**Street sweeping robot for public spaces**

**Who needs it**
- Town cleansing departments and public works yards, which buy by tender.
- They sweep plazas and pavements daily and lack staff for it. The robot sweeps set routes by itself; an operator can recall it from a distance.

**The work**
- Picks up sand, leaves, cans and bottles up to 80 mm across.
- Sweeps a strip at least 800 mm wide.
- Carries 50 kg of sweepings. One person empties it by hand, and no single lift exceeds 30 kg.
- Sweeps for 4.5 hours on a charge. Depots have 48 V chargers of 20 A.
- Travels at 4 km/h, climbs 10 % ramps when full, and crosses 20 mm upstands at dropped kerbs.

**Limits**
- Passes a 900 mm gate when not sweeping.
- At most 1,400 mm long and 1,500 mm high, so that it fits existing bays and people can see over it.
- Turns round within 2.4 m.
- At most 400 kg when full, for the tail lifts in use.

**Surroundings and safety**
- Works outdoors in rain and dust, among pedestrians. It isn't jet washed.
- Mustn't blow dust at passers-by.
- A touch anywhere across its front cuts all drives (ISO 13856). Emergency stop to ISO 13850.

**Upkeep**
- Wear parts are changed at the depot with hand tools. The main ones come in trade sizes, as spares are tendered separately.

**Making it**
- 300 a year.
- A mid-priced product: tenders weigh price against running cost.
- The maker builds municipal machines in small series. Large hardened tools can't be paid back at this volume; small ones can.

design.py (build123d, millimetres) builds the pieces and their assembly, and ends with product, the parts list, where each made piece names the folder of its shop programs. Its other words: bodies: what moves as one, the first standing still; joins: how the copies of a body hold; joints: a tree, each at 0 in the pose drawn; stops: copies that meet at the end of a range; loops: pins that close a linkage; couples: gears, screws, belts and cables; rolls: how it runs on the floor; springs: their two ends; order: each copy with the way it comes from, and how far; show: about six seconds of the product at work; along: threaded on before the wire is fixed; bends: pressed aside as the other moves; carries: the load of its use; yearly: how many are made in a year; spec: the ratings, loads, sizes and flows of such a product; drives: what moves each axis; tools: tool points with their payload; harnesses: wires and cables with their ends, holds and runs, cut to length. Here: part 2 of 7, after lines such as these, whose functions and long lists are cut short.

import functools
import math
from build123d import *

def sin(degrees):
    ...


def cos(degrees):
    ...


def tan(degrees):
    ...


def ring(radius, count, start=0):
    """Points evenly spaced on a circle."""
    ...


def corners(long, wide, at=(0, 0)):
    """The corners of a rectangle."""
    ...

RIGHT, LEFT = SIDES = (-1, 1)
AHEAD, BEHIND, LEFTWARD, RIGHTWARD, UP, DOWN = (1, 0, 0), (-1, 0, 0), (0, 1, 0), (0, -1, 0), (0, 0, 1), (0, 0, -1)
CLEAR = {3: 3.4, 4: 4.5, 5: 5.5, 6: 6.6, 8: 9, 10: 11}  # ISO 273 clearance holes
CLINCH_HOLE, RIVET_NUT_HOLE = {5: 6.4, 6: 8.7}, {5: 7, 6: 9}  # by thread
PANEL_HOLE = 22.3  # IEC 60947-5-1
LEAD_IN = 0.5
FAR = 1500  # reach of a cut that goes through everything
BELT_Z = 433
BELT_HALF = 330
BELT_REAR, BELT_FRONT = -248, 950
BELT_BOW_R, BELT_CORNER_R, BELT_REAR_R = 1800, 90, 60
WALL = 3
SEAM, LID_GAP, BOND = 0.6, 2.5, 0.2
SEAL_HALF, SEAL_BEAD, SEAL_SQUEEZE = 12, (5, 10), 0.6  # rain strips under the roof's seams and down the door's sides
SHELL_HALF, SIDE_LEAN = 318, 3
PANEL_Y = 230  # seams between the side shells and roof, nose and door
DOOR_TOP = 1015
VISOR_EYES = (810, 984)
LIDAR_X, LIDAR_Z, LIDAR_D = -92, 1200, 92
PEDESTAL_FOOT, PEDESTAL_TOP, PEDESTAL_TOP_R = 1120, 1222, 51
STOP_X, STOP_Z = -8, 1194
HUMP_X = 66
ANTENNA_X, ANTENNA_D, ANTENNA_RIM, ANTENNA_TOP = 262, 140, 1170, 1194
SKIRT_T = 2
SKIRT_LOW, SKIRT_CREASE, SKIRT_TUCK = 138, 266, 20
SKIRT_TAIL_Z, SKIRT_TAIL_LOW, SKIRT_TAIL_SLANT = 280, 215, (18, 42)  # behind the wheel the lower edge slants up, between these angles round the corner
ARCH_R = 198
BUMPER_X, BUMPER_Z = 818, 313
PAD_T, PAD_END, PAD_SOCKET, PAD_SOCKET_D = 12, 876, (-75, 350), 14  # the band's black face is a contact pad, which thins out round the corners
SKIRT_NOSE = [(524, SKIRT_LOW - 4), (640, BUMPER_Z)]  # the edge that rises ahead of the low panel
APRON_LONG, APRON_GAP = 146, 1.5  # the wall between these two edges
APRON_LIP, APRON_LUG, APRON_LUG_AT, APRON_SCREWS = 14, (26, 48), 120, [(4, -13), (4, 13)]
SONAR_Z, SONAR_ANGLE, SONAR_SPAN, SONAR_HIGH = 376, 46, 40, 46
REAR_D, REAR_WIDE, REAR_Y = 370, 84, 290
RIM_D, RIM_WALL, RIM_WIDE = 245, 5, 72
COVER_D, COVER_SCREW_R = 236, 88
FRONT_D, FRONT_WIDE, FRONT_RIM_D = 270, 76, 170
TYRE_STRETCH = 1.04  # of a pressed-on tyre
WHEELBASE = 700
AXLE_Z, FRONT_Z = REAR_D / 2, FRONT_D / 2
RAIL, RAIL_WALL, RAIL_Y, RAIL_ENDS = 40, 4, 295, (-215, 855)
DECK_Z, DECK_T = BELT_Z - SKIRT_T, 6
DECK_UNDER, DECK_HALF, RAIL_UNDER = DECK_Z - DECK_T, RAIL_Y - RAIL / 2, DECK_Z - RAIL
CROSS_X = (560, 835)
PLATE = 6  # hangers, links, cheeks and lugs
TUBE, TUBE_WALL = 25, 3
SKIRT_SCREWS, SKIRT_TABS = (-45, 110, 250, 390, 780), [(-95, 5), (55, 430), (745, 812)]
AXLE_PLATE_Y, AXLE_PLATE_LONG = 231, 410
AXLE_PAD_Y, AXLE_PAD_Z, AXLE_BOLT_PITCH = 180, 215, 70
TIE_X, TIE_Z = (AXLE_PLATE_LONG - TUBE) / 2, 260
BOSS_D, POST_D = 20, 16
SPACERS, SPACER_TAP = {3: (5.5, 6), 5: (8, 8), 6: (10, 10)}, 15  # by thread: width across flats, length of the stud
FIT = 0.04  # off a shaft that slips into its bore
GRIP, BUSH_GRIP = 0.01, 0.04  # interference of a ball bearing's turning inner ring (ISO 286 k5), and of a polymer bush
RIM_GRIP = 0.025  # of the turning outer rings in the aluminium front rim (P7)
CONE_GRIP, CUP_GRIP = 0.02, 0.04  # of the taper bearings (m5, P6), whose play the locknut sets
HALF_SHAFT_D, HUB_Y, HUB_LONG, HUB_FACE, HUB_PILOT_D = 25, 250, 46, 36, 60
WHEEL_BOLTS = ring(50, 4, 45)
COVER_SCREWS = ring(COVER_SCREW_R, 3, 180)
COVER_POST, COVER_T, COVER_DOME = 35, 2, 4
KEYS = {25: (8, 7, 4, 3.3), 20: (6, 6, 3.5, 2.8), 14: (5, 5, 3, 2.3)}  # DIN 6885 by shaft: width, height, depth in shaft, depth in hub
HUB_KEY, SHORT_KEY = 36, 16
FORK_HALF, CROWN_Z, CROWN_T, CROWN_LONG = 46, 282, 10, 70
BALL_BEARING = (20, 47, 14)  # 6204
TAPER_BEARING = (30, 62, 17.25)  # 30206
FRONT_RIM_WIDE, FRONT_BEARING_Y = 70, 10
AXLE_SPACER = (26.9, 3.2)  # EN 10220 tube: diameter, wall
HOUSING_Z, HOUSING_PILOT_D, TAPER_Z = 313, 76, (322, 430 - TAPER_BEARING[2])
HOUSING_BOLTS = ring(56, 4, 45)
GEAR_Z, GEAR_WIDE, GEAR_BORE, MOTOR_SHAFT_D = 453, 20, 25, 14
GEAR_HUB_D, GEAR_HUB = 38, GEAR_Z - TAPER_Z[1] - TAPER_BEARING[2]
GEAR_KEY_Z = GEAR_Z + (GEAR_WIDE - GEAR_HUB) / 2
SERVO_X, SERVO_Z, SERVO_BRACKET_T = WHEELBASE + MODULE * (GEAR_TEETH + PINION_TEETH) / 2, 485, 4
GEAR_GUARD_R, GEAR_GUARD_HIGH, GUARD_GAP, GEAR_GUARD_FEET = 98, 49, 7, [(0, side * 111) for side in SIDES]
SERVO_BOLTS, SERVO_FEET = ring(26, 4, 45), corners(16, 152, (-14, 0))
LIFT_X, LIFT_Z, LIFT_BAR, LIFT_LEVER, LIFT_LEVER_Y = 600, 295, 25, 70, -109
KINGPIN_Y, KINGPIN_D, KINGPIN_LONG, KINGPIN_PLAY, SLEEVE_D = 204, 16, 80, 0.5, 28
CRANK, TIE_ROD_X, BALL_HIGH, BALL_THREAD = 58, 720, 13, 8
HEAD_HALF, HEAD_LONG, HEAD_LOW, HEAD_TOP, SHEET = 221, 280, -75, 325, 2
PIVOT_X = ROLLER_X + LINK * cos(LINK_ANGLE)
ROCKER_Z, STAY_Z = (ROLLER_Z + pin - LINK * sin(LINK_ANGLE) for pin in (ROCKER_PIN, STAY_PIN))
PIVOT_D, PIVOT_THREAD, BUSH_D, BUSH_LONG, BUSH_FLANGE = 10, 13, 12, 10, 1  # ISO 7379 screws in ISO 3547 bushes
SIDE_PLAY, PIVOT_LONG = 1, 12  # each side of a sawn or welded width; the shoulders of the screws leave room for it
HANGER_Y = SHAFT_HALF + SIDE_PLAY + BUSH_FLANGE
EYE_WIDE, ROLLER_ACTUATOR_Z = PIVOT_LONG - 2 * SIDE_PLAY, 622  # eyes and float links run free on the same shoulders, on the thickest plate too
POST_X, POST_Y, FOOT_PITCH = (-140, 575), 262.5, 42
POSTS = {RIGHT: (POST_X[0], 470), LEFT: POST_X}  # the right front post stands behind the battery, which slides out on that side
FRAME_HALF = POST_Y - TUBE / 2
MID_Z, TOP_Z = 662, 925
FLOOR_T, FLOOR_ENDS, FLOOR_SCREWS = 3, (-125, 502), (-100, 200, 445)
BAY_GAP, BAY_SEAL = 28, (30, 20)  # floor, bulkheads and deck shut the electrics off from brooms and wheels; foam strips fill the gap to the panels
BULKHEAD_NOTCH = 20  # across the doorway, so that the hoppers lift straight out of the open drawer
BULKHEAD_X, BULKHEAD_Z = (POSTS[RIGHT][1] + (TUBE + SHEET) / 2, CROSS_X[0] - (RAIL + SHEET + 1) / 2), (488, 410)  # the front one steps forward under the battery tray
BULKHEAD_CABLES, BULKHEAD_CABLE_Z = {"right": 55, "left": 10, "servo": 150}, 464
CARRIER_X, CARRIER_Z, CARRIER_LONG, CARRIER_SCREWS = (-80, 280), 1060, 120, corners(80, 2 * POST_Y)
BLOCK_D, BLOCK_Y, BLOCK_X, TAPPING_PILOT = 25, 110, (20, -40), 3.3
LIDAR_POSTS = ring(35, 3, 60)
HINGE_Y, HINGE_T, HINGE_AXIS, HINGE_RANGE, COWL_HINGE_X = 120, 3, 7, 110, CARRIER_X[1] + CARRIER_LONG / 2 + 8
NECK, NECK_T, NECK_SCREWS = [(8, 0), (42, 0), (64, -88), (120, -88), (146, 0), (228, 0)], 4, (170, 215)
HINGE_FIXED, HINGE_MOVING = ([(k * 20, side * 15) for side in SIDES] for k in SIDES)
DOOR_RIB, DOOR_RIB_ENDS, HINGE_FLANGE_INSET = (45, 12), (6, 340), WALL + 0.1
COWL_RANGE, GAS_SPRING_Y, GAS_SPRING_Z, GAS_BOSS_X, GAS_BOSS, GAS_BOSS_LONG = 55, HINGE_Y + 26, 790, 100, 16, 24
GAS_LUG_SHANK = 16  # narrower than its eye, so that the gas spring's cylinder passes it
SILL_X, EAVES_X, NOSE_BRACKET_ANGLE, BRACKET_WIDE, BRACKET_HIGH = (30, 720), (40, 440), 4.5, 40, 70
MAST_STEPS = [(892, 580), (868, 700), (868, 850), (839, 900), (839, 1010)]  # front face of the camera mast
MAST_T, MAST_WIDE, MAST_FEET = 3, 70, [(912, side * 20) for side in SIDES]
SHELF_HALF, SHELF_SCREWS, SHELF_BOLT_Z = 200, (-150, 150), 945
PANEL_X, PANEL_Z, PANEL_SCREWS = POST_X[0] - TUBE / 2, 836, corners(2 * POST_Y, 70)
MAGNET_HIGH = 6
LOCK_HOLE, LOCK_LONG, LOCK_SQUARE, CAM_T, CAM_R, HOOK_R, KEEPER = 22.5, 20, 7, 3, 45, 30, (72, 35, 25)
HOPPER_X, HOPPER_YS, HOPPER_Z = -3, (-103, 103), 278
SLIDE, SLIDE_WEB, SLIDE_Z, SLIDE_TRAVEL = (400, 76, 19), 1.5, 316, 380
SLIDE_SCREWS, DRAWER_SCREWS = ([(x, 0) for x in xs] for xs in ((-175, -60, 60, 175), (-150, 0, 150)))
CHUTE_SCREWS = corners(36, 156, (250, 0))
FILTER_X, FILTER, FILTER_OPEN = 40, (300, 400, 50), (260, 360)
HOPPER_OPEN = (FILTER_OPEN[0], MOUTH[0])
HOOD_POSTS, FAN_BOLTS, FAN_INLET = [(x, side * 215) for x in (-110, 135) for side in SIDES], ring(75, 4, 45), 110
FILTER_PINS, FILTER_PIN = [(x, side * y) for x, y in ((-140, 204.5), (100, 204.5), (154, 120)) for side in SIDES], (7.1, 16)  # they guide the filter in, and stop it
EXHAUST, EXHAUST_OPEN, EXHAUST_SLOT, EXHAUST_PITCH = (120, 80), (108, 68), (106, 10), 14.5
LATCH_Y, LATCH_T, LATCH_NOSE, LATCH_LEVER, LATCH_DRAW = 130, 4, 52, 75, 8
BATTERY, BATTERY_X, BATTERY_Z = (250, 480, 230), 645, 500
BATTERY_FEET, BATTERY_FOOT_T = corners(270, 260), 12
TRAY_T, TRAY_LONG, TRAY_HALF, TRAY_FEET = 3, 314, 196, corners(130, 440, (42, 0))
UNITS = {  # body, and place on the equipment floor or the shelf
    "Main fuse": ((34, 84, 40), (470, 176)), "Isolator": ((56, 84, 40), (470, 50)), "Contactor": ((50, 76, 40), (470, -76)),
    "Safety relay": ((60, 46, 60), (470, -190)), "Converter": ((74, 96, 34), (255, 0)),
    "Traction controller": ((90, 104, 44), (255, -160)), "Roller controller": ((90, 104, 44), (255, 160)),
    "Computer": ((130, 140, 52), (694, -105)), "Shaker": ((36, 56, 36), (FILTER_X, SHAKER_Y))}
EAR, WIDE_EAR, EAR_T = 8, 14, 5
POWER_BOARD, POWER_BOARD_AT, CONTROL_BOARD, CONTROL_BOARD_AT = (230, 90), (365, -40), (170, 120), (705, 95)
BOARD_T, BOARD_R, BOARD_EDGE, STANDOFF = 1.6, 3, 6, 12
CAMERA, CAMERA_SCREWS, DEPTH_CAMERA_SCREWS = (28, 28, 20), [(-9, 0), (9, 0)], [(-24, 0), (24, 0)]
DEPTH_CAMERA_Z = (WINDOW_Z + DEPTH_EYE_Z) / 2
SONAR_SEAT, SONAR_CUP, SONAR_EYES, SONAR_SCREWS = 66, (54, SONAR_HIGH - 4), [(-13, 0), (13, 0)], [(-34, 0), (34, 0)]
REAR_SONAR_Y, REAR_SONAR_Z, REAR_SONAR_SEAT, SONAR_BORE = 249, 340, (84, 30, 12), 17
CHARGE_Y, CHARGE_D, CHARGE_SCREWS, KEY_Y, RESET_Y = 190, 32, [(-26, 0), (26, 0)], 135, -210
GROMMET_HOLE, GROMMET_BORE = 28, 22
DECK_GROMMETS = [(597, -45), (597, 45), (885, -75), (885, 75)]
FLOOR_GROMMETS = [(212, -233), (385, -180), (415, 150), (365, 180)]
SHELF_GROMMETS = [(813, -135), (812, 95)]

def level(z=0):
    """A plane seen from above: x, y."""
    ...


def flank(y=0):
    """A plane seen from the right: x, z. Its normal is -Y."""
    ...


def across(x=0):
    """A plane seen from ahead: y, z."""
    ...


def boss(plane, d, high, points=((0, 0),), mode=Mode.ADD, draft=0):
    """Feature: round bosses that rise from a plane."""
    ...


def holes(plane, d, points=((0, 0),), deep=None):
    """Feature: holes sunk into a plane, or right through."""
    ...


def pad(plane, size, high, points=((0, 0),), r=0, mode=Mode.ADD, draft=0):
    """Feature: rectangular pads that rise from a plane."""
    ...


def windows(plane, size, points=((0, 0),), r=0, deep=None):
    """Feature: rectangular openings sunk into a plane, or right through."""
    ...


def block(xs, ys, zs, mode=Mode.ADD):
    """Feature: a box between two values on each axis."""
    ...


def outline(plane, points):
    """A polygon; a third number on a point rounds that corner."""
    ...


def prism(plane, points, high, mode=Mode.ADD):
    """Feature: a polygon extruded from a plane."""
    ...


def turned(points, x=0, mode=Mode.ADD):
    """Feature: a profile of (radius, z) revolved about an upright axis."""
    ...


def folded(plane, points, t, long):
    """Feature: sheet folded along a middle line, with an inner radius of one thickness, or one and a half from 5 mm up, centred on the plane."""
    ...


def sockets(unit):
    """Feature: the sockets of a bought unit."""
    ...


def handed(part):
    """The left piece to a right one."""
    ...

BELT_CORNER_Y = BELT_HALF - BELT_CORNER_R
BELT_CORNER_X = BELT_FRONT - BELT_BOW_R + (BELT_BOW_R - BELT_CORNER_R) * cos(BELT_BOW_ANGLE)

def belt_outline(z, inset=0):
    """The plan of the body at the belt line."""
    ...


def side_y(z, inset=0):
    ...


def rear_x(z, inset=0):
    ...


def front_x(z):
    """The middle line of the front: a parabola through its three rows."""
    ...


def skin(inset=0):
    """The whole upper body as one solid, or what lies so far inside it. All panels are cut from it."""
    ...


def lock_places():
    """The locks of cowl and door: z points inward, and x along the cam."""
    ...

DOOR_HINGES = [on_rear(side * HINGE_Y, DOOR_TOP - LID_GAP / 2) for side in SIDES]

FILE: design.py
def make_hinge_arm():
    """A gooseneck that carries the cowl clear of the roof's edge"""
    with BuildPart() as arm:
        folded(flank(), [(x, z - NECK_T / 2) for x, z in NECK], NECK_T, 50)
        holes(level(), CLINCH_HOLE[5], HINGE_MOVING)
        holes(level(), CLEAR[5], [(x, 0) for x in NECK_SCREWS])
    return arm.part


def console(inset):
    """The pedestal's body: a cone under the lidar, a step for the stop button and a hump that guards it."""
    with BuildPart() as body:
        turned([(0, PEDESTAL_FOOT), (98 - inset, PEDESTAL_FOOT), (PEDESTAL_TOP_R - inset, PEDESTAL_TOP - inset), (0, PEDESTAL_TOP - inset)], LIDAR_X)
        turned([(0, PEDESTAL_FOOT), (100 - inset, PEDESTAL_FOOT), (30 - inset, PEDESTAL_TOP - inset, 25), (0, PEDESTAL_TOP - inset)], HUMP_X)
        step = [(-78 + inset, PEDESTAL_FOOT), (78 - inset, PEDESTAL_FOOT), (36 - inset, STOP_Z - inset, 10), (-36 + inset, STOP_Z - inset, 10)]
        prism(across(LIDAR_X), step, HUMP_X - LIDAR_X)
    return body.part


def make_pedestal():
    with BuildPart() as pedestal:
        add(console(0))
        add(console(WALL), mode=Mode.SUBTRACT)
        add(skin().moved(Pos(0, 0, BOND)), mode=Mode.SUBTRACT)
        turned([(0, PEDESTAL_FOOT + 18), (1.7, PEDESTAL_FOOT + 18), (2.6, PEDESTAL_TOP - 1), (0, PEDESTAL_TOP - 1)], HUMP_X)  # peg that locates it on the roof
        holes(level(), LIDAR_D + 2, [(LIDAR_X, 0)])
        holes(level(), PANEL_HOLE, [(STOP_X, 0)])
    return pedestal.part


def make_lidar_seal():
    """Stretched round the lidar's base and bonded to the pedestal, it sheds the rain"""
    with BuildPart() as seal:
        boss(level(), 2 * PEDESTAL_TOP_R, SHEET)
        holes(level(), LIDAR_D - 1)
    return seal.part


def antenna_room():
    """The inside of the antenna cover, with a ring that the antenna is bonded to"""
    r = ANTENNA_D / 2
    with BuildPart() as room:
        turned([(0, PEDESTAL_FOOT - 20), (r + 1, PEDESTAL_FOOT - 20), (r - WALL, ANTENNA_RIM - 2, 9), (29.4, ANTENNA_TOP - 7), (29, ANTENNA_RIM), (27, ANTENNA_RIM),
                (26.6, ANTENNA_TOP - 6.5), (0, ANTENNA_TOP - WALL)], ANTENNA_X)
    return room.part


def make_antenna_cover():
    r = ANTENNA_D / 2
    with BuildPart() as cover:
        turned([(0, PEDESTAL_FOOT - 20), (r + 4, PEDESTAL_FOOT - 20), (r, ANTENNA_RIM, 12), (22, ANTENNA_TOP, 60), (0, ANTENNA_TOP)], ANTENNA_X)
        add(antenna_room(), mode=Mode.SUBTRACT)
        add(skin().moved(Pos(0, 0, BOND)), mode=Mode.SUBTRACT)
    return cover.part


@functools.cache
def make_right_skirt():
    y, top = SKIRT_T / 2 - BELT_HALF, BELT_Z - SKIRT_T / 2
    tail_x = BELT_REAR + BELT_REAR_R
    with BuildPart() as skirt:
        folded(across((tail_x + BUMPER_X) / 2), [(y + 46, top), (y, top), (y, SKIRT_CREASE), (y + SKIRT_TUCK, SKIRT_LOW)], SKIRT_T, BUMPER_X - tail_x - 2)
        block((tail_x, tail_x + 5), (-FAR, 0), (BELT_Z - 6, FAR), Mode.SUBTRACT)  # bend relief
        block((-FAR, 0), (-FAR, 0), (0, SKIRT_TAIL_Z), Mode.SUBTRACT)
        block((tail_x, 0), (-BELT_HALF, SKIRT_T - BELT_HALF), (SKIRT_TAIL_LOW, SKIRT_TAIL_Z))
        with BuildSketch(level(SKIRT_TAIL_LOW)):
            with BuildLine():
                FilletPolyline((tail_x + 1, y), (BELT_REAR + SKIRT_T / 2, y), (BELT_REAR + SKIRT_T / 2, -PANEL_Y), radius=BELT_REAR_R - SKIRT_T / 2)
            trace(line_width=SKIRT_T)
        extrude(amount=BELT_Z - SKIRT_TAIL_LOW, dir=(0, 0, 1))
        loft([outline(Plane((tail_x, BELT_REAR_R - BELT_HALF, z)), [(0, 0), *ring(2 * BELT_REAR_R, 1, 170), *ring(2 * BELT_REAR_R, 1, 270 - angle)])
              for z, angle in zip((SKIRT_TAIL_LOW, SKIRT_TAIL_Z), SKIRT_TAIL_SLANT)], ruled=True, mode=Mode.SUBTRACT)
        block((-FAR, tail_x), (BELT_REAR_R - BELT_HALF, 0), (0, SKIRT_TAIL_Z), Mode.SUBTRACT)
        with BuildSketch(flank()):
            with Locations((0, AXLE_Z)):
                Circle(ARCH_R)
            add(outline(Plane.XY, [SKIRT_NOSE[0], (*SKIRT_NOSE[1], 70), (FAR, BUMPER_Z), (FAR, SKIRT_NOSE[0][1])]))
        extrude(amount=FAR, both=True, mode=Mode.SUBTRACT)
        edges = [BELT_REAR, *(x for tab in SKIRT_TABS for x in tab), FAR]
        for gap in zip(edges[::2], edges[1::2]):  # the top flange is cut back to three tabs
            block((max(gap[0], tail_x), gap[1]), (y + 12, 0), (DECK_Z - 1, FAR), Mode.SUBTRACT)
        holes(level(BELT_Z), CLEAR[6] + 1, [(x, -RAIL_Y) for x in SKIRT_SCREWS], SKIRT_T)
        holes(across(BELT_REAR + SKIRT_T), 20, [(-REAR_SONAR_Y, REAR_SONAR_Z + z) for z, _ in SONAR_EYES], SKIRT_T)
    return skirt.part


def make_left_skirt():
    return handed(make_right_skirt())


APRON_SLOPE = Vector(SKIRT_NOSE[1][0] - SKIRT_NOSE[0][0], 0, SKIRT_NOSE[1][1] - SKIRT_NOSE[0][1]).normalized()


def apron_x(z, inset=0):
    return SKIRT_NOSE[0][0] + ((z - SKIRT_NOSE[0][1]) * APRON_SLOPE.X - inset) / APRON_SLOPE.Z


def make_apron():
    """The leaning front of the lower body, behind the side brushes."""
    low = BELT_HALF - SKIRT_T - SKIRT_TUCK - APRON_GAP
    high = low + SKIRT_TUCK * APRON_LONG * APRON_SLOPE.Z / (SKIRT_CREASE - SKIRT_LOW)
    with BuildPart() as apron:
        folded(across(), [(SKIRT_T / 2, -APRON_LIP), (SKIRT_T / 2, -SKIRT_T / 2), (APRON_LONG, -SKIRT_T / 2)], SKIRT_T, 2 * low)
        prism(level(), [(-low, APRON_LIP), (low, APRON_LIP), (high, APRON_LONG), (-high, APRON_LONG)], -SKIRT_T)
        holes(level(), CLEAR[6] + 1, [(side * (HANGER_Y + APRON_LUG[0] / 2 + u), APRON_LUG_AT + v) for side in SIDES for u, v in APRON_SCREWS])
    return apron.part


def make_apron_lug():
    with BuildPart() as plate:
        pad(level(), APRON_LUG, -PLATE)
        holes(level(), 6, APRON_SCREWS)
    return plate.part


def sonar_openings():
    """Feature: the openings for the ultrasonic sensors in both front corners."""
    for side in SIDES:
        x, y = BELT_CORNER_X, side * BELT_CORNER_Y
        rays = [(x + 150 * cos(SONAR_ANGLE + k * SONAR_SPAN / 2), y + side * 150 * sin(SONAR_ANGLE + k * SONAR_SPAN / 2)) for k in SIDES]
        prism(level(SONAR_Z - SONAR_HIGH / 2), [(x, y), *rays], SONAR_HIGH, Mode.SUBTRACT)


def make_bumper():
    with BuildPart() as bumper:
        extrude(belt_outline(BUMPER_Z), amount=BELT_Z - BUMPER_Z, dir=(0, 0, 1))
        extrude(belt_outline(BUMPER_Z, SKIRT_T), amount=BELT_Z - BUMPER_Z, dir=(0, 0, 1), mode=Mode.SUBTRACT)
        block((-FAR, BUMPER_X), (-FAR, FAR), (0, FAR), Mode.SUBTRACT)
        sonar_openings()
        holes(Plane((BELT_FRONT, *PAD_SOCKET), z_dir=(BELT_BOW_R, PAD_SOCKET[0], 0)), PAD_SOCKET_D + 4)
    return bumper.part


def make_contact_pad():
    """Bonded on the bumper. A touch anywhere on it drops the safety relay."""
    with BuildPart() as rubber:
        extrude(Pos(PAD_T, 0) * belt_outline(BUMPER_Z), amount=BELT_Z - BUMPER_Z, dir=UP)
        extrude(belt_outline(BUMPER_Z), amount=BELT_Z - BUMPER_Z, dir=UP, mode=Mode.SUBTRACT)
        block((-FAR, PAD_END), (-FAR, FAR), (0, FAR), Mode.SUBTRACT)
        sonar_openings()
        boss(across(BELT_FRONT), PAD_SOCKET_D, -10, [PAD_SOCKET])
        sockets("Contact pad")
    return rubber.part


def tyre(d, wide, bore, count, groove, rows):
    """A solid press-on tyre with rows of cross grooves, each at its distance from the middle."""
    r, half = d / 2, wide / 2
    with BuildPart() as rubber:
        turned([(bore / 2, 3 - half), (bore / 2 + 6, -half), (r, -half, 18), (r, half, 18), (bore / 2 + 6, half), (bore / 2, half - 3)])
        for side, z in zip(SIDES, rows):
            with Locations((0, 0, z)):
                with PolarLocations(r, count, side * 90 / count):
                    Box(*groove, mode=Mode.SUBTRACT)
    return rubber.part


def make_rear_tyre():
    return tyre(REAR_D, REAR_WIDE, RIM_D / TYRE_STRETCH, 32, (22, 11, REAR_WIDE / 2), [side * (REAR_WIDE / 4 + 5) for side in SIDES])


def make_front_tyre():
    return tyre(FRONT_D, FRONT_WIDE, FRONT_RIM_D / TYRE_STRETCH, 24, (12, 7, 26), [0])


# ---------------------------------------------------------------- Chassis and upper frame

def square_tube(plane, size, wall, long):
    """Feature: a length of EN 10305-5 square tube."""
    with BuildSketch(plane) as section:
        RectangleRounded(size, size, 1.5 * wall)
        RectangleRounded(size - 2 * wall, size - 2 * wall, wall / 2, mode=Mode.SUBTRACT)
    extrude(section.sketch, amount=long, dir=plane.z_dir)


def hat(half_top, half_foot, high, half_base=None):
    """The middle line of a hat section."""
    base = half_base or half_top
    return [(-half_foot, 0), (-base, 0), (-half_top, high), (half_top, high), (base, 0), (half_foot, 0)]


def make_side_rail():
    """Drilled for the posts of either side."""
    nuts = [*SKIRT_SCREWS, *SILL_X, *(x + k * FOOT_PITCH / 2 for x in (*POST_X, POSTS[RIGHT][1]) for k in SIDES)]
    with BuildPart() as rail:
        square_tube(across(RAIL_ENDS[0]), RAIL, RAIL_WALL, RAIL_ENDS[1] - RAIL_ENDS[0])
        holes(level(RAIL / 2), RIVET_NUT_HOLE[6], [(x, 0) for x in nuts], RAIL_WALL)
    return rail.part


def make_cross_member():
    with BuildPart() as member:
        square_tube(flank(DECK_HALF), RAIL, RAIL_WALL, 2 * DECK_HALF)
    return member.part


SILL_REACH = side_y(DECK_Z, WALL + BOND) - RAIL_Y


def nose_bracket_place(side):
    """A sill bracket, turned to lie against the inside of the nose."""
    high = BRACKET_HIGH - 20
    reach = BELT_BOW_R - WALL - 2 * BOND + high * tan(SIDE_LEAN) - SILL_REACH
    return Pos(front_x(DECK_Z + high) - BELT_BOW_R, 0, DECK_Z) * Rot(0, 0, side * NOSE_BRACKET_ANGLE) * Pos(reach, 0, 0)


def make_deck():
    nose_screws = [tuple(nose_bracket_place(side).position)[:2] for side in SIDES]
    with BuildPart() as deck:
        extrude(belt_outline(0, SKIRT_T + 0.1), amount=DECK_T, dir=UP)
        block((-FAR, CROSS_X[0] - RAIL / 2 + 8), (-FAR, FAR), (0, DECK_T), Mode.SUBTRACT)
        for side in SIDES:
            block((0, RAIL_ENDS[1] + 1), (side * (DECK_HALF - 0.5), side * FAR), (0, DECK_T), Mode.SUBTRACT)
        holes(level(), HOUSING_PILOT_D + 0.3, [(WHEELBASE, 0)])
        holes(level(), CLEAR[10], [(WHEELBASE + x, y) for x, y in HOUSING_BOLTS])
        holes(level(), 6, [*((SERVO_X + x, y) for x, y in SERVO_FEET), *((BATTERY_X + x, y) for x, y in TRAY_FEET), *MAST_FEET, *nose_screws])
        holes(level(), 6, [(WHEELBASE + x, y) for x, y in GEAR_GUARD_FEET])
        holes(level(), GROMMET_HOLE, DECK_GROMMETS)
    return deck.part


def make_axle_plate():
    half, web, top, low = AXLE_PLATE_LONG / 2, AXLE_PLATE_Y + PLATE / 2, RAIL_UNDER - PLATE / 2, AXLE_PAD_Z + PLATE / 2
    waist = [(55, AXLE_PAD_Z), (55, TIE_Z - 18, 4), (half, TIE_Z - 18, 5), (half, RAIL_UNDER)]
    with BuildPart() as plate:
        folded(across(), [(RAIL_Y + 10, top), (web, top), (web, low), (AXLE_PAD_Y - 25, low)], PLATE, AXLE_PLATE_LONG)
        prism(flank(BELT_HALF), [*waist, *((-p[0], *p[1:]) for p in waist[::-1])], BELT_HALF, Mode.INTERSECT)
        holes(level(), CLEAR[10] + 1, [(k * AXLE_BOLT_PITCH / 2, AXLE_PAD_Y) for k in SIDES])
        holes(flank(), 5, [(x, SLIDE_Z) for x, _ in SLIDE_SCREWS])
    return plate.part


def make_axle_tie():
    with BuildPart() as tie:
        square_tube(flank(AXLE_PLATE_Y), TUBE, TUBE_WALL, 2 * AXLE_PLATE_Y)
        holes(across(), CLEAR[6], [(side * LATCH_Y, 0) for side in SIDES])
    return tie.part


def make_hanger():
    """Its neck reaches under both upright walls of the cross member"""
    top, back, front = DECK_UNDER - RAIL, PIVOT_X - 18, CROSS_X[0] + (RAIL - RAIL_WALL) / 2
    with BuildPart() as hanger:
        prism(flank(PLATE / 2), [(back, top), (back, ROCKER_Z - 18, 16), *((apron_x(z, SKIRT_T + PLATE), z, 16) for z in (ROCKER_Z - 18, LIFT_Z + 18)),
                                 (front, LIFT_Z + 18, 10), (front, top)], PLATE)
        holes(flank(), BUSH_D, [(PIVOT_X, ROCKER_Z), (LIFT_X, LIFT_Z)])
        holes(flank(), 8, [(PIVOT_X, STAY_Z)])
    return hanger.part


def lug(long, wide, thread, shank=None):
    """A plate with a round end and a tapped eye at the origin."""
    with BuildPart() as plate:
        with BuildSketch():
            Circle(wide / 2)
            Rectangle(long, shank or wide, align=(Align.MIN, Align.CENTER))
        extrude(amount=PLATE)
        holes(level(), thread)
    return plate.part


def make_tie_rod_lug():
    return lug(RAIL_Y + 10 - KINGPIN_Y - CRANK, 24, 6)


def make_brush_actuator_lug():
    return lug(DECK_UNDER - RAIL - LIFT_Z - LIFT_LEVER, 24, 8)


def make_roller_actuator_lug():
    return lug(MID_Z - 8 - ROLLER_ACTUATOR_Z, 24, 8)


def make_gas_spring_lug():
    return lug(TOP_Z - TUBE - GAS_SPRING_Z, 24, 8, GAS_LUG_SHANK)


def make_gas_spring_boss():
    with BuildPart() as bar:
        pad(level(), (GAS_BOSS, GAS_BOSS), GAS_BOSS_LONG)
        holes(level(), 8)
    return bar.part


def make_steering_stop():
    with BuildPart() as stop:
        boss(level(), BOSS_D, GEAR_Z - DECK_Z - 2)
    return stop.part


def make_post_foot():
    """It narrows under the post, which leaves the roller's actuator room."""
    wide, narrow = FOOT_PITCH / 2 + 10, TUBE / 2 + 6
    with BuildPart() as foot:
        prism(level(), [(narrow, -20, 6), (narrow, 10, 6), (wide, 20, 6), (wide, 46, 6), (-wide, 46, 6), (-wide, 20, 6), (-narrow, 10, 6), (-narrow, -20, 6)], PLATE)
        holes(level(), CLEAR[6] + 1, [(k * FOOT_PITCH / 2, RAIL_Y - POST_Y) for k in SIDES])
        holes(level(), CLEAR[6] + 1)  # vent for welding
    return foot.part


def make_post():
    foot = DECK_Z + PLATE
    with BuildPart() as post:
        square_tube(level(), TUBE, TUBE_WALL, TOP_Z - TUBE - foot)
        holes(across(TUBE_WALL - TUBE / 2), RIVET_NUT_HOLE[5], [(0, PANEL_Z + z - foot) for _, z in PANEL_SCREWS[:2]], TUBE_WALL)
    return post.part


def middle_rail(side):
    with BuildPart() as rail:
        square_tube(across(POST_X[0] + TUBE / 2), TUBE, TUBE_WALL, POSTS[side][1] - POST_X[0] - TUBE)
        holes(level(TUBE / 2), RIVET_NUT_HOLE[5], [(x, 0) for x in FLOOR_SCREWS], TUBE_WALL)
    return rail.part


def make_right_middle_rail():
    return middle_rail(RIGHT)


def make_left_middle_rail():
    return middle_rail(LEFT)


def make_top_rail():
    with BuildPart() as rail:
        square_tube(across(POST_X[0] - TUBE / 2), TUBE, TUBE_WALL, POST_X[1] - POST_X[0] + TUBE)
        holes(level(TUBE / 2), RIVET_NUT_HOLE[5], [(x, 0) for x in (*EAVES_X, *(middle + u for middle in CARRIER_X for u, _ in CARRIER_SCREWS[::2]))], TUBE_WALL)
    return rail.part


def make_top_cross_tube():
    with BuildPart() as tube:
        square_tube(flank(FRAME_HALF), TUBE, TUBE_WALL, 2 * FRAME_HALF)
        holes(level(TUBE / 2), RIVET_NUT_HOLE[5], [(0, y) for y in SHELF_SCREWS], TUBE_WALL)
    return tube.part


def ears(name):
    """The two fixing holes of an electrical unit, from its middle."""
    return [(0, side * (UNITS[name][0][1] / 2 + (WIDE_EAR if "controller" in name else EAR))) for side in SIDES]


def unit_screws(*names):
    return [(UNITS[name][1][0], UNITS[name][1][1] + y) for name in names for _, y in ears(name)]


def board_holes(size):
    return [(k * (size[0] / 2 - BOARD_EDGE), side * (size[1] / 2 - BOARD_EDGE)) for k in (-1, 0, 1) for side in SIDES]


FLOOR_UNITS = ["Main fuse", "Isolator", "Contactor", "Safety relay", "Converter", "Traction controller", "Roller controller"]
POWER_STANDOFFS = [(POWER_BOARD_AT[0] - v, POWER_BOARD_AT[1] + u) for u, v in board_holes(POWER_BOARD)]
CONTROL_STANDOFFS = [(CONTROL_BOARD_AT[0] + u, CONTROL_BOARD_AT[1] + v) for u, v in board_holes(CONTROL_BOARD)]


def make_equipment_floor():
    with BuildPart() as floor:
        pad(level(), (FLOOR_ENDS[1] - FLOOR_ENDS[0], 2 * POST_Y + TUBE), FLOOR_T, [(sum(FLOOR_ENDS) / 2, 0)], r=6)
        windows(level(), HOPPER_OPEN, [(FILTER_X, y) for y in HOPPER_YS], r=10)
        holes(level(), CLEAR[5] + 1, [*((x, side * POST_Y) for x in FLOOR_SCREWS for side in SIDES), *CHUTE_SCREWS])
        holes(level(), CLINCH_HOLE[6], [(FILTER_X + x, y) for x, y in HOOD_POSTS])
        holes(level(), FILTER_PIN[0], [(FILTER_X + x, y) for x, y in FILTER_PINS])
        holes(level(), CLINCH_HOLE[5], unit_screws(*FLOOR_UNITS))
        windows(level(), (2 * (FLOOR_ENDS[1] - POSTS[RIGHT][1]) + TUBE + 4, 2 * TUBE + 4), [(FLOOR_ENDS[1], -POST_Y - TUBE / 2)], r=2)
        holes(level(), 4.2, POWER_STANDOFFS)
        holes(level(), GROMMET_HOLE, FLOOR_GROMMETS)
    return floor.part


def make_front_bulkhead():
    """From the floor down to the cross member, between the roller head and the battery."""
    (rear, front), (step, low), top = BULKHEAD_X, BULKHEAD_Z, MID_Z - 0.5
    knee = step + 10 * SHEET
    wide, narrow = (round(side_y(z, WALL)) - BAY_GAP for z in (step, top))
    with BuildPart() as wall:
        folded(flank(), [(rear, top), (rear, step), (front, step), (front, low)], SHEET, 2 * wide)
        for side in SIDES:
            prism(across(), [(side * wide, knee), (side * wide, top), (side * narrow, top)], FAR, Mode.SUBTRACT)
            block((0, FAR), (side * (DECK_HALF - 1), side * FAR), (0, DECK_Z + 1), Mode.SUBTRACT)
        block((0, FAR), (FRAME_HALF - 0.3, FAR), (MID_Z - TUBE, FAR), Mode.SUBTRACT)
        holes(across(), GROMMET_HOLE, [(y, BULKHEAD_CABLE_Z) for y in BULKHEAD_CABLES.values()])
    return wall.part


def make_rear_bulkhead():
    """It carries the floor on to the door; the filter slides out over it."""
    rear, front, half = round(rear_x(MID_Z, WALL)) + BAY_GAP, FLOOR_ENDS[0] - 0.5, POST_Y + TUBE / 2
    with BuildPart() as plate:
        prism(level(), [(front, -half), (front, half), (rear, half, 20), (rear, -half, 20)], FLOOR_T)
        windows(level(), (2 * BULKHEAD_NOTCH, 2 * (PANEL_Y - SEAL_HALF)), [(rear, 0)], r=2)
        for side in SIDES:
            block((PANEL_X, 0), (side * (FRAME_HALF - 0.5), side * FAR), (0, FLOOR_T), Mode.SUBTRACT)
    return plate.part


def roof_carrier(block_x, hole, fixings, cable_way):
    with BuildPart() as carrier:
        folded(across(), [(y, z + SHEET / 2) for y, z in hat(165, POST_Y + TUBE / 2, CARRIER_Z - TOP_Z - SHEET, 238)], SHEET, CARRIER_LONG)
        holes(level(), CLEAR[5] + 1, CARRIER_SCREWS)
        holes(level(), CLEAR[5], [(block_x, side * BLOCK_Y) for side in SIDES])
        holes(level(), hole, fixings)
        holes(level(), GROMMET_HOLE, [cable_way])
    return carrier.part


def make_lidar_carrier():
    """Its rear flange lies inside the roof and carries the door's hinges."""
    top = CARRIER_Z - SHEET / 2
    flange = [(CARRIER_X[0] - CARRIER_LONG / 2, top), *((rear_x(z, HINGE_FLANGE_INSET + SHEET / 2), z) for z in (top, DOOR_TOP + 6))]
    with BuildPart() as carrier:
        add(roof_carrier(BLOCK_X[0], CLEAR[5], [(LIDAR_X - CARRIER_X[0] + x, y) for x, y in LIDAR_POSTS], (LIDAR_X - CARRIER_X[0], 0)))
        folded(flank(), [(x - CARRIER_X[0], z - TOP_Z) for x, z in flange], SHEET, 2 * HINGE_Y + 60)
        for seat in DOOR_HINGES:
            holes(Plane(seat.origin - (CARRIER_X[0], 0, TOP_Z), seat.x_dir, seat.z_dir), CLINCH_HOLE[5], HINGE_FIXED, 10)
    return carrier.part


def make_hinge_carrier():
    return roof_carrier(BLOCK_X[1], CLINCH_HOLE[5], [(COWL_HINGE_X - CARRIER_X[1] + x, side * HINGE_Y + y) for x, y in HINGE_FIXED for side in SIDES], (ANTENNA_X - CARRIER_X[1], 0))


def make_camera_mast():
    foot, half = DECK_Z + MAST_T / 2, MAST_T / 2
    with BuildPart() as mast:
        folded(flank(), [(MAST_FEET[0][0] + 12, foot), (MAST_STEPS[0][0] - half, foot), *((x - half, z) for x, z in MAST_STEPS)], MAST_T, MAST_WIDE)
        holes(level(), CLEAR[6], MAST_FEET)
        holes(across(), CLEAR[3], [*((y, z) for z in VISOR_EYES for y, _ in CAMERA_SCREWS), *((y, DEPTH_CAMERA_Z) for y, _ in DEPTH_CAMERA_SCREWS)])
        holes(across(), CLEAR[5] + 1, [(y, SHELF_BOLT_Z) for _, y in MAST_FEET])
    return mast.part


def make_electronics_shelf():
    front = MAST_STEPS[-1][0] - MAST_T - SHEET / 2
    with BuildPart() as shelf:
        folded(flank(), [(POST_X[1] - TUBE / 2, SHEET / 2), (front, SHEET / 2), (front, 32)], SHEET, 2 * SHELF_HALF)
        holes(level(), CLEAR[5] + 1, [(POST_X[1], y) for y in SHELF_SCREWS])
        holes(level(), CLINCH_HOLE[5], unit_screws("Computer"))
        holes(level(), 4.2, CONTROL_STANDOFFS)
        holes(across(), CLINCH_HOLE[5], [(y, SHELF_BOLT_Z - TOP_Z) for _, y in MAST_FEET])
        holes(level(), GROMMET_HOLE, SHELF_GROMMETS)
    return shelf.part


def make_service_panel():
    """A channel, as the door shuts against its middle."""
    half, flange = 54, -15
    with BuildPart() as panel:
        folded(flank(), [(flange, -half), (SHEET / 2, -half), (SHEET / 2, half), (flange, half)], SHEET, 2 * POST_Y + TUBE)
        holes(across(), CLEAR[5] + 1, PANEL_SCREWS)
        holes(across(), PANEL_HOLE, [(KEY_Y, 0), (RESET_Y, 0)])
        windows(across(), [size + 0.6 for size in EXHAUST], [(0, 0.3)], 1.5 * TUBE_WALL)
        holes(across(), CHARGE_D + 0.5, [(CHARGE_Y, 0)])
        holes(across(), CLINCH_HOLE[5], [(CHARGE_Y + y, z) for y, z in CHARGE_SCREWS])
    return panel.part


def shell_bracket(reach, high):
    """An angle with its screw at the origin; the leaning leg is bonded to a panel."""
    knee = reach - SHEET / 2 / cos(SIDE_LEAN)
    with BuildPart() as bracket:
        folded(flank(), [(-12, SHEET / 2), (knee - SHEET / 2 * tan(SIDE_LEAN), SHEET / 2), (knee - high * tan(SIDE_LEAN), high)], SHEET, BRACKET_WIDE)
        holes(level(), CLEAR[6] + (high > 0))
    return bracket.part


def make_sill_bracket():
    return shell_bracket(SILL_REACH, BRACKET_HIGH)


def make_eaves_bracket():
    return shell_bracket(side_y(TOP_Z, WALL + BOND) - POST_Y, -50)

def make_battery_tray():
    with BuildPart() as tray:
        folded(across(), [(y, z + TRAY_T / 2) for y, z in hat(TRAY_HALF, TRAY_HALF + 38, BATTERY_Z - DECK_Z - TRAY_T)], TRAY_T, TRAY_LONG)
        windows(level(), (124, 120), corners(TRAY_LONG, 2 * TRAY_HALF + 104)[:2], r=2)  # the legs stand on the deck only
        windows(level(), (66, 120), corners(TRAY_LONG, 2 * TRAY_HALF + 104)[2:], r=2)
        windows(level(), (62, 200), [(TRAY_LONG / 2, 0)], r=6)  # room for the steering servo
        holes(level(), CLEAR[6] + 1, TRAY_FEET)
        holes(level(), CLINCH_HOLE[6], BATTERY_FEET)
    return tray.part


# ---------------------------------------------------------------- Standard parts

def hexagon(plane, across_flats, high, mode=Mode.ADD):
    with BuildSketch(plane) as section:
        RegularPolygon(across_flats / 2, 6, major_radius=False)
    extrude(section.sketch, amount=high, dir=plane.z_dir, mode=mode)


@functools.cache
def make_cap_screw(d, long):
    """ISO 4762"""
    head, key = {3: (5.5, 2.5), 5: (8.5, 4), 6: (10, 5), 8: (13, 6), 10: (16, 8)}[d]
    with BuildPart() as screw:
        turned([(0, -long), (d / 2, -long), (d / 2, 0), (head / 2, 0), (head / 2, 0.9 * d), (head / 2 - 0.1 * d, d), (0, d)])
        hexagon(level(d), key, -0.55 * d, Mode.SUBTRACT)
    return screw.part


@functools.cache
def make_button_screw(d, long):
    """ISO 7380"""
    head, key = {5: (9.5, 3), 6: (10.5, 4)}[d]
    with BuildPart() as screw:
        turned([(0, -long), (d / 2, -long), (d / 2, 0), (head / 2, 0), (head * 0.45, 0.22 * d), (0.4 * d, 0.55 * d), (0, 0.55 * d)])
        hexagon(level(0.55 * d), key, -0.35 * d, Mode.SUBTRACT)
    return screw.part


@functools.cache
def make_tapping_screw(long):
    """ISO 7049 ST4.2"""
    with BuildPart() as screw:
        turned([(0, -long), (0.4, -long), (2.1, 3.4 - long), (2.1, 0), (4, 0), (4, 2), (2.6, 3.5), (0, 3.5)])
    return screw.part


@functools.cache
def make_nut(d, across_flats, high, collar=0):
    with BuildPart() as nut:
        hexagon(level(), across_flats, high)
        if collar:
            boss(level(high), 0.9 * across_flats, collar)
        holes(level(), d)
    return nut.part


@functools.cache
def make_spacer(d, long, stud=None):
    """A hexagon spacer, male and female."""
    with BuildPart() as spacer:
        hexagon(level(), SPACERS[d][0], long)
        boss(level(), d, -(stud or SPACERS[d][1]))
        holes(level(long), d, deep=SPACER_TAP)
    return spacer.part


def make_clinch_nut(d):
    with BuildPart() as nut:
        boss(level(), *{5: (8.7, 2), 6: (11, 4)}[d])
        boss(level(), CLINCH_HOLE[d], -0.9)
        holes(level(), d)
    return nut.part


RIVET_NUTS = {5: (TUBE_WALL, 10.5), 6: (RAIL_WALL, 13)}  # grip, and length as set
BULGE = 1.5


def make_rivet_nut(d):
    """As set. Its thin head, which sinks flush into the hole's edge, is left off"""
    grip, long = RIVET_NUTS[d]
    with BuildPart() as nut:
        boss(level(), RIVET_NUT_HOLE[d], -long)
        boss(level(-grip), RIVET_NUT_HOLE[d] + 2, -BULGE)
        holes(level(), d)
        holes(level(), d + 0.6, deep=grip + BULGE)
    return nut.part


def make_clinch_stud():
    with BuildPart() as stud:
        boss(level(), 5, 15)
    return stud.part


def make_shaft_nut():
    with BuildPart() as nut:
        boss(level(), 32, 9.6)
        holes(level(), 20)
        windows(level(), (4, 4), ring(16, 4))
    return nut.part


def make_washer(bore, d, t):
    """A plain ring."""
    with BuildPart() as washer:
        boss(level(), d, t)
        holes(level(), bore)
    return washer.part


def make_inner_ring(bore, d, wide):
    return make_washer(bore, bore + 0.32 * (d - bore), wide)


def make_outer_ring(bore, d, wide):
    return make_washer(bore + 0.32 * (d - bore) + 0.1, d, wide)


@functools.cache
def make_pin(d, long):
    """A spring pin as fitted, without its bore and slit"""
    with BuildPart() as pin:
        boss(level(), d, long)
        chamfer(pin.edges().filter_by(GeomType.CIRCLE), d / 10)
    return pin.part


def key_shape(d, long, z, mode):
    """Feature: a DIN 6885 A key, or its seat, on the +X side of a shaft."""
    wide, high, deep, _ = KEYS[d]
    with BuildSketch(across(d / 2 - deep)) as slot:
        with Locations((0, z)):
            SlotOverall(long, wide, rotation=90)
    extrude(slot.sketch, amount=high, dir=AHEAD, mode=mode)


def keyway(d):
    """Feature: the DIN 6885 groove through a hub."""
    wide, _, _, deep = KEYS[d]
    block((0, d / 2 + deep), (-wide / 2, wide / 2), (-FAR, FAR), Mode.SUBTRACT)


@functools.cache
def make_key(d, long):
    with BuildPart() as key:
        key_shape(d, long, 0, Mode.ADD)
    return key.part


@functools.cache
def make_bush(bore, long):
    """ISO 3547 flanged polymer bush, the flange on z = 0."""
    with BuildPart() as bush:
        boss(level(), bore + 8, BUSH_FLANGE)
        boss(level(), bore + 2 + BUSH_GRIP, long)
        holes(level(), bore + 0.06)
    return bush.part


@functools.cache
def make_shoulder_screw(d, long, thread, thread_long):
    """The shoulder stands on z = 0."""
    top = long + 0.7 * d
    with BuildPart() as screw:
        turned([(0, -thread_long), (thread / 2, -thread_long), (thread / 2, 0), (d / 2, 0), (d / 2, long), (thread, long), (thread, top), (0, top)])
        hexagon(level(top), d / 2, -0.4 * d, Mode.SUBTRACT)
    return screw.part


@functools.cache
def make_grommet(panel, cable=GROMMET_BORE):
    """Those in deck and floor have a membrane that closes round the cables and keeps road dust out. It is left off"""
    r, bore = GROMMET_HOLE / 2, cable / 2
    with BuildPart() as grommet:
        turned([(bore, 2), (r + 3, 2), (r + 3, 0), (r, 0), (r, -panel), (r + 1.2, -panel), (r - 0.5, -panel - 3), (bore, -panel - 3)])
    return grommet.part


@functools.cache
def make_hinge_leaf(way):
    """One leaf of a torque hinge: -1 the fixed one with the outer knuckles and the pin, 1 the moving one"""
    with BuildPart() as leaf:
        pad(level(), (22, 50), HINGE_T, [(way * 19, 0)], r=3)
        for start, long in ((25, 12), (-13, 12)) if way < 0 else ((12.9, 25.8),):
            boss(flank(start), 12, long, [(0, HINGE_AXIS)])
            block((way * 2, way * 10), (start, start - long), (0, HINGE_T + 2))
        if way > 0:  # its nose lands on the fixed leaf when the hinge is right open
            nose = [(x, z + HINGE_T - HINGE_AXIS) for x, z in ((0, 0), (0, 8), (-14, 4), (-14, 0))]
            prism(flank(9), [(x * cos(HINGE_RANGE) + z * sin(HINGE_RANGE), HINGE_AXIS + z * cos(HINGE_RANGE) - x * sin(HINGE_RANGE)) for x, z in nose], 18)
        boss(flank(24), 6 if way < 0 else 6.05, 48, [(0, HINGE_AXIS)], Mode.ADD if way < 0 else Mode.SUBTRACT)
        holes(level(), 5.3, HINGE_FIXED if way < 0 else HINGE_MOVING)
    return leaf.part


def make_door_rib():
    """Bonded inside the door; it takes a hinge's screws and its friction torque"""
    with BuildPart() as rib:
        block(DOOR_RIB_ENDS, (-DOOR_RIB[0] / 2, DOOR_RIB[0] / 2), (0, DOOR_RIB[1]))
        holes(level(), TAPPING_PILOT, HINGE_MOVING)
    return rib.part


def make_gas_spring_rod():
    """Along +X from its eye"""
    with BuildPart() as rod:
        boss(flank(EYE_WIDE / 2), 20, EYE_WIDE)
        boss(across(), 8, 165)
        holes(flank(), PIVOT_D + 0.1)
    return rod.part


def make_gas_spring(long):
    """The cylinder, with its eye so far from the rod's"""
    with BuildPart() as cylinder:
        boss(flank(EYE_WIDE / 2), 20, EYE_WIDE, [(long, 0)])
        boss(across(long), 10, -36)
        boss(across(30), 18, long - 66)
        boss(across(30), 8.1, long - 72, mode=Mode.SUBTRACT)
        holes(flank(), PIVOT_D + 0.1, [(long, 0)])
    return cylinder.part


def make_pot_magnet():
    with BuildPart() as magnet:
        boss(level(), 20, MAGNET_HIGH)
        holes(level(MAGNET_HIGH), 9, deep=4)
        holes(level(), CLEAR[4])
    return magnet.part


def make_lock_body():
    with BuildPart() as body:
        turned([(6.05, -5), (12, -5), (14, -2), (14, 0), (11, 0), (11, LOCK_LONG - 2), (6.05, LOCK_LONG - 2)])
    return body.part


def make_lock_plug():
    with BuildPart() as plug:
        turned([(0, -6), (8, -6), (8, -5.05), (6, -5.05), (6, LOCK_LONG - 1.95), (8, LOCK_LONG - 1.95), (8, LOCK_LONG), (0, LOCK_LONG)])
        pad(level(LOCK_LONG), (LOCK_SQUARE, LOCK_SQUARE), CAM_T - 0.3)
        holes(level(LOCK_LONG + CAM_T), 5, deep=12)
        pad(level(-6), (8, 2), 12, mode=Mode.SUBTRACT)
    return plug.part


def make_lock_cam():
    """On the cowl it hooks round a pin, on the door it lies behind a keeper"""
    with BuildPart() as cam:
        with BuildSketch():
            with BuildLine():
                rim = CenterArc((0, 0), CAM_R, -20, 55)
                Polyline(rim @ 1, (0, 0), rim @ 0)
            make_face()
            Circle(15)
            with BuildLine(mode=Mode.PRIVATE):
                way = CenterArc((0, 0), HOOK_R, 0, -45)
            SlotArc(way, PIVOT_D + 1, mode=Mode.SUBTRACT)
            Rectangle(LOCK_SQUARE + 0.2, LOCK_SQUARE + 0.2, mode=Mode.SUBTRACT)
        extrude(amount=CAM_T, dir=UP)
    return cam.part


def make_door_keeper():
    with BuildPart() as keeper:
        folded(level(), [(KEEPER[0], CAM_T / 2), (-CAM_T / 2, CAM_T / 2), (-CAM_T / 2, KEEPER[1])], CAM_T, KEEPER[2])
    return keeper.part


def cowl_lock_pin():
    middle = (lock_places()[0] * Pos(HOOK_R, 0, LOCK_LONG + CAM_T / 2)).position
    return facing(middle - (0, PIVOT_LONG / 2, 0), LEFTWARD)


def make_cowl_lock_lug():
    return lug(cowl_lock_pin().position.X - POST_X[1] - TUBE / 2, 24, 8)


# ---------------------------------------------------------------- Traction

def make_transaxle():
    """Differential, reduction gear, motor, brake and encoder in one case"""
    motor, pad_z = (-125, 15), AXLE_PAD_Z - AXLE_Z
    with BuildPart() as case:
        boss(flank(236), 54, 472)
        boss(flank(110), 160, 80)
        boss(flank(100), 132, 60, [motor])
        block((motor[0], 0), (40, 100), (-50, 75))
        boss(flank(40), 116, 190, [motor])
        boss(flank(-150), 96, 48, [motor])
        block((motor[0], -45), (-132, -72), (38, 72))
        pad(level(pad_z - 24), (100, 46), 24, [(0, side * AXLE_PAD_Y) for side in SIDES], r=8)
        holes(level(pad_z), 10, corners(AXLE_BOLT_PITCH, 2 * AXLE_PAD_Y), 20)
        for start in (236, -176):
            boss(flank(start), 32.1, 60, mode=Mode.SUBTRACT)
        sockets("Transaxle")
    return case.part


def make_half_shaft():
    r = HALF_SHAFT_D / 2 - 0.01
    with BuildPart() as shaft:
        turned([(0, -73.9), (16, -73.9), (16, 0), (r, 0), (r, HUB_LONG - 1), (8, HUB_LONG - 1), (8, HUB_LONG + 25), (0, HUB_LONG + 25)])
        key_shape(HALF_SHAFT_D, HUB_KEY, HUB_LONG / 2, Mode.SUBTRACT)
    return shaft.part


def lead_in(part, *circles):
    """Feature: chamfers the round edges about Z that are given as (diameter, z)."""
    edges = part.edges().filter_by(GeomType.CIRCLE)
    chamfer([e for e in edges for d, z in circles if abs(2 * e.radius - d) < 0.1 and (e.arc_center - Vector(0, 0, z)).length < 0.01], LEAD_IN)


def make_rear_hub():
    with BuildPart() as hub:
        boss(level(), 50, HUB_FACE)
        boss(level(HUB_FACE), 124, -14)
        boss(level(HUB_FACE), HUB_PILOT_D, HUB_LONG - HUB_FACE)
        holes(level(), HALF_SHAFT_D)
        lead_in(hub, (HALF_SHAFT_D, 0), (HALF_SHAFT_D, HUB_LONG), (HUB_PILOT_D, HUB_LONG), (50, 0))
        keyway(HALF_SHAFT_D)
        holes(level(), 10, WHEEL_BOLTS)
    return hub.part


def make_rear_rim():
    with BuildPart() as rim:
        boss(level(-RIM_WIDE / 2), RIM_D, RIM_WIDE)
        holes(level(), RIM_D - 2 * RIM_WALL)
    return rim.part


def make_wheel_disc():
    with BuildPart() as disc:
        boss(level(), RIM_D - 2 * RIM_WALL - 0.2, PLATE)
        holes(level(), HUB_PILOT_D + 0.3)
        holes(level(), CLEAR[10], WHEEL_BOLTS)
        holes(level(), 36, ring(COVER_SCREW_R, 3))
    return disc.part


def tapped_boss(d, long, thread):
    with BuildPart() as bar:
        boss(level(), d, long)
        holes(level(), thread)
    return bar.part


def make_cover_post():
    return tapped_boss(POST_D, COVER_POST, 6)


def cover_line():
    """The wheel cover's inside: radius, depth."""
    with BuildLine() as inside:
        FilletPolyline((0, -COVER_DOME), (16, -COVER_DOME), (56, 0), (COVER_D / 2 - 7, 0), (COVER_D / 2 - 3, 8), radius=3 * COVER_T)
    return inside.wire()


def make_wheel_cover():
    with BuildPart() as cover:
        with BuildSketch(Plane.XZ):
            with BuildLine():
                add(cover_line())
                offset(amount=COVER_T, side=Side.RIGHT)
            make_face()
        revolve(axis=Axis.Z)
        holes(level(), CLEAR[6] + 1, [(x, -y) for x, y in COVER_SCREWS])
    return cover.part


# ---------------------------------------------------------------- Steering

def make_front_rim():
    half, seat, shoulder = FRONT_RIM_WIDE / 2, FRONT_BEARING_Y + BALL_BEARING[2], FRONT_BEARING_Y - 0.1
    with BuildPart() as rim:
        boss(level(-half), FRONT_RIM_D, FRONT_RIM_WIDE)
        holes(level(), 40)
        for side in SIDES:
            boss(level(side * seat), FRONT_RIM_D - 20, side * half, mode=Mode.SUBTRACT)
            boss(level(side * shoulder), BALL_BEARING[1] - RIM_GRIP, side * half, mode=Mode.SUBTRACT)
            lead_in(rim, (BALL_BEARING[1], side * seat), (FRONT_RIM_D, side * half))
    return rim.part


def tapped_end(thread, z, way, deep):
    """Feature: a blind tapped hole in a shaft's end, with its core drilled further."""
    core = {6: 5, 8: 6.8, 10: 8.5}[thread] / 2
    turned([(0, z), (thread / 2, z), (thread / 2, z + way * deep), (core, z + way * deep), (core, z + way * (deep + 5)), (0, z + way * (deep + 5 + core * tan(31)))], mode=Mode.SUBTRACT)


def make_front_axle():
    end = FORK_HALF - 0.3
    with BuildPart() as axle:
        boss(level(-end), BALL_BEARING[0], 2 * end)
        boss(level(-FRONT_BEARING_Y), 26, 2 * FRONT_BEARING_Y)
        for side in SIDES:
            lead_in(axle, (BALL_BEARING[0], side * end))
            tapped_end(10, side * end, -side, 18)
    return axle.part


def make_axle_spacer():
    with BuildPart() as spacer:
        boss(level(), AXLE_SPACER[0], FORK_HALF - FRONT_BEARING_Y - BALL_BEARING[2])
        holes(level(), AXLE_SPACER[0] - 2 * AXLE_SPACER[1])
    return spacer.part


def make_fork_cheek():
    half, top = CROWN_LONG / 2 - 4, CROWN_Z - FRONT_Z
    with BuildPart() as cheek:
        prism(flank(PLATE / 2), [(-half, top), (-25, -22, 20), (25, -22, 20), (half, top)], PLATE)
        holes(flank(), CLEAR[10] - 0.5)
    return cheek.part


def make_fork_crown():
    with BuildPart() as crown:
        pad(level(), (CROWN_LONG, 2 * (FORK_HALF + 2 * PLATE)), CROWN_T, r=5)
        holes(level(), 30.2)
    return crown.part


SPINDLE_THREAD = (GEAR_Z + GEAR_WIDE - 1, GEAR_Z + GEAR_WIDE + 17)  # M20 x 1.5


def make_steering_spindle():
    step = GEAR_Z - GEAR_HUB - 1.5  # short of the gear, so that the locknut sets the bearings
    with BuildPart() as spindle:
        boss(level(CROWN_Z), 30, CROWN_T)
        boss(level(TAPER_Z[0]), 40, CROWN_Z + CROWN_T - TAPER_Z[0])
        boss(level(TAPER_Z[0]), TAPER_BEARING[0] + CONE_GRIP, step - TAPER_Z[0])
        boss(level(step), GEAR_BORE - FIT, SPINDLE_THREAD[0] - step)
        boss(level(SPINDLE_THREAD[0]), 20, SPINDLE_THREAD[1] - SPINDLE_THREAD[0])
        lead_in(spindle, (30, CROWN_Z), (40, TAPER_Z[0]), (TAPER_BEARING[0], step), (GEAR_BORE, SPINDLE_THREAD[0]), (20, SPINDLE_THREAD[1]))
        key_shape(GEAR_BORE, HUB_KEY, GEAR_KEY_Z, Mode.SUBTRACT)
    return spindle.part


def make_steering_housing():
    with BuildPart() as housing:
        boss(level(HOUSING_Z), 80, DECK_UNDER - HOUSING_Z)
        boss(level(DECK_UNDER), 136, -16)
        boss(level(DECK_UNDER), HOUSING_PILOT_D, DECK_T)
        holes(level(), 54)
        holes(level(DECK_Z), TAPER_BEARING[1] - CUP_GRIP, deep=DECK_Z - TAPER_Z[1])
        holes(level(TAPER_Z[0] + TAPER_BEARING[2]), TAPER_BEARING[1] - CUP_GRIP, deep=50)
        lead_in(housing, (TAPER_BEARING[1], DECK_Z), (TAPER_BEARING[1], HOUSING_Z), (HOUSING_PILOT_D, DECK_Z), (80, HOUSING_Z))
        holes(level(), 10, HOUSING_BOLTS)
    return housing.part
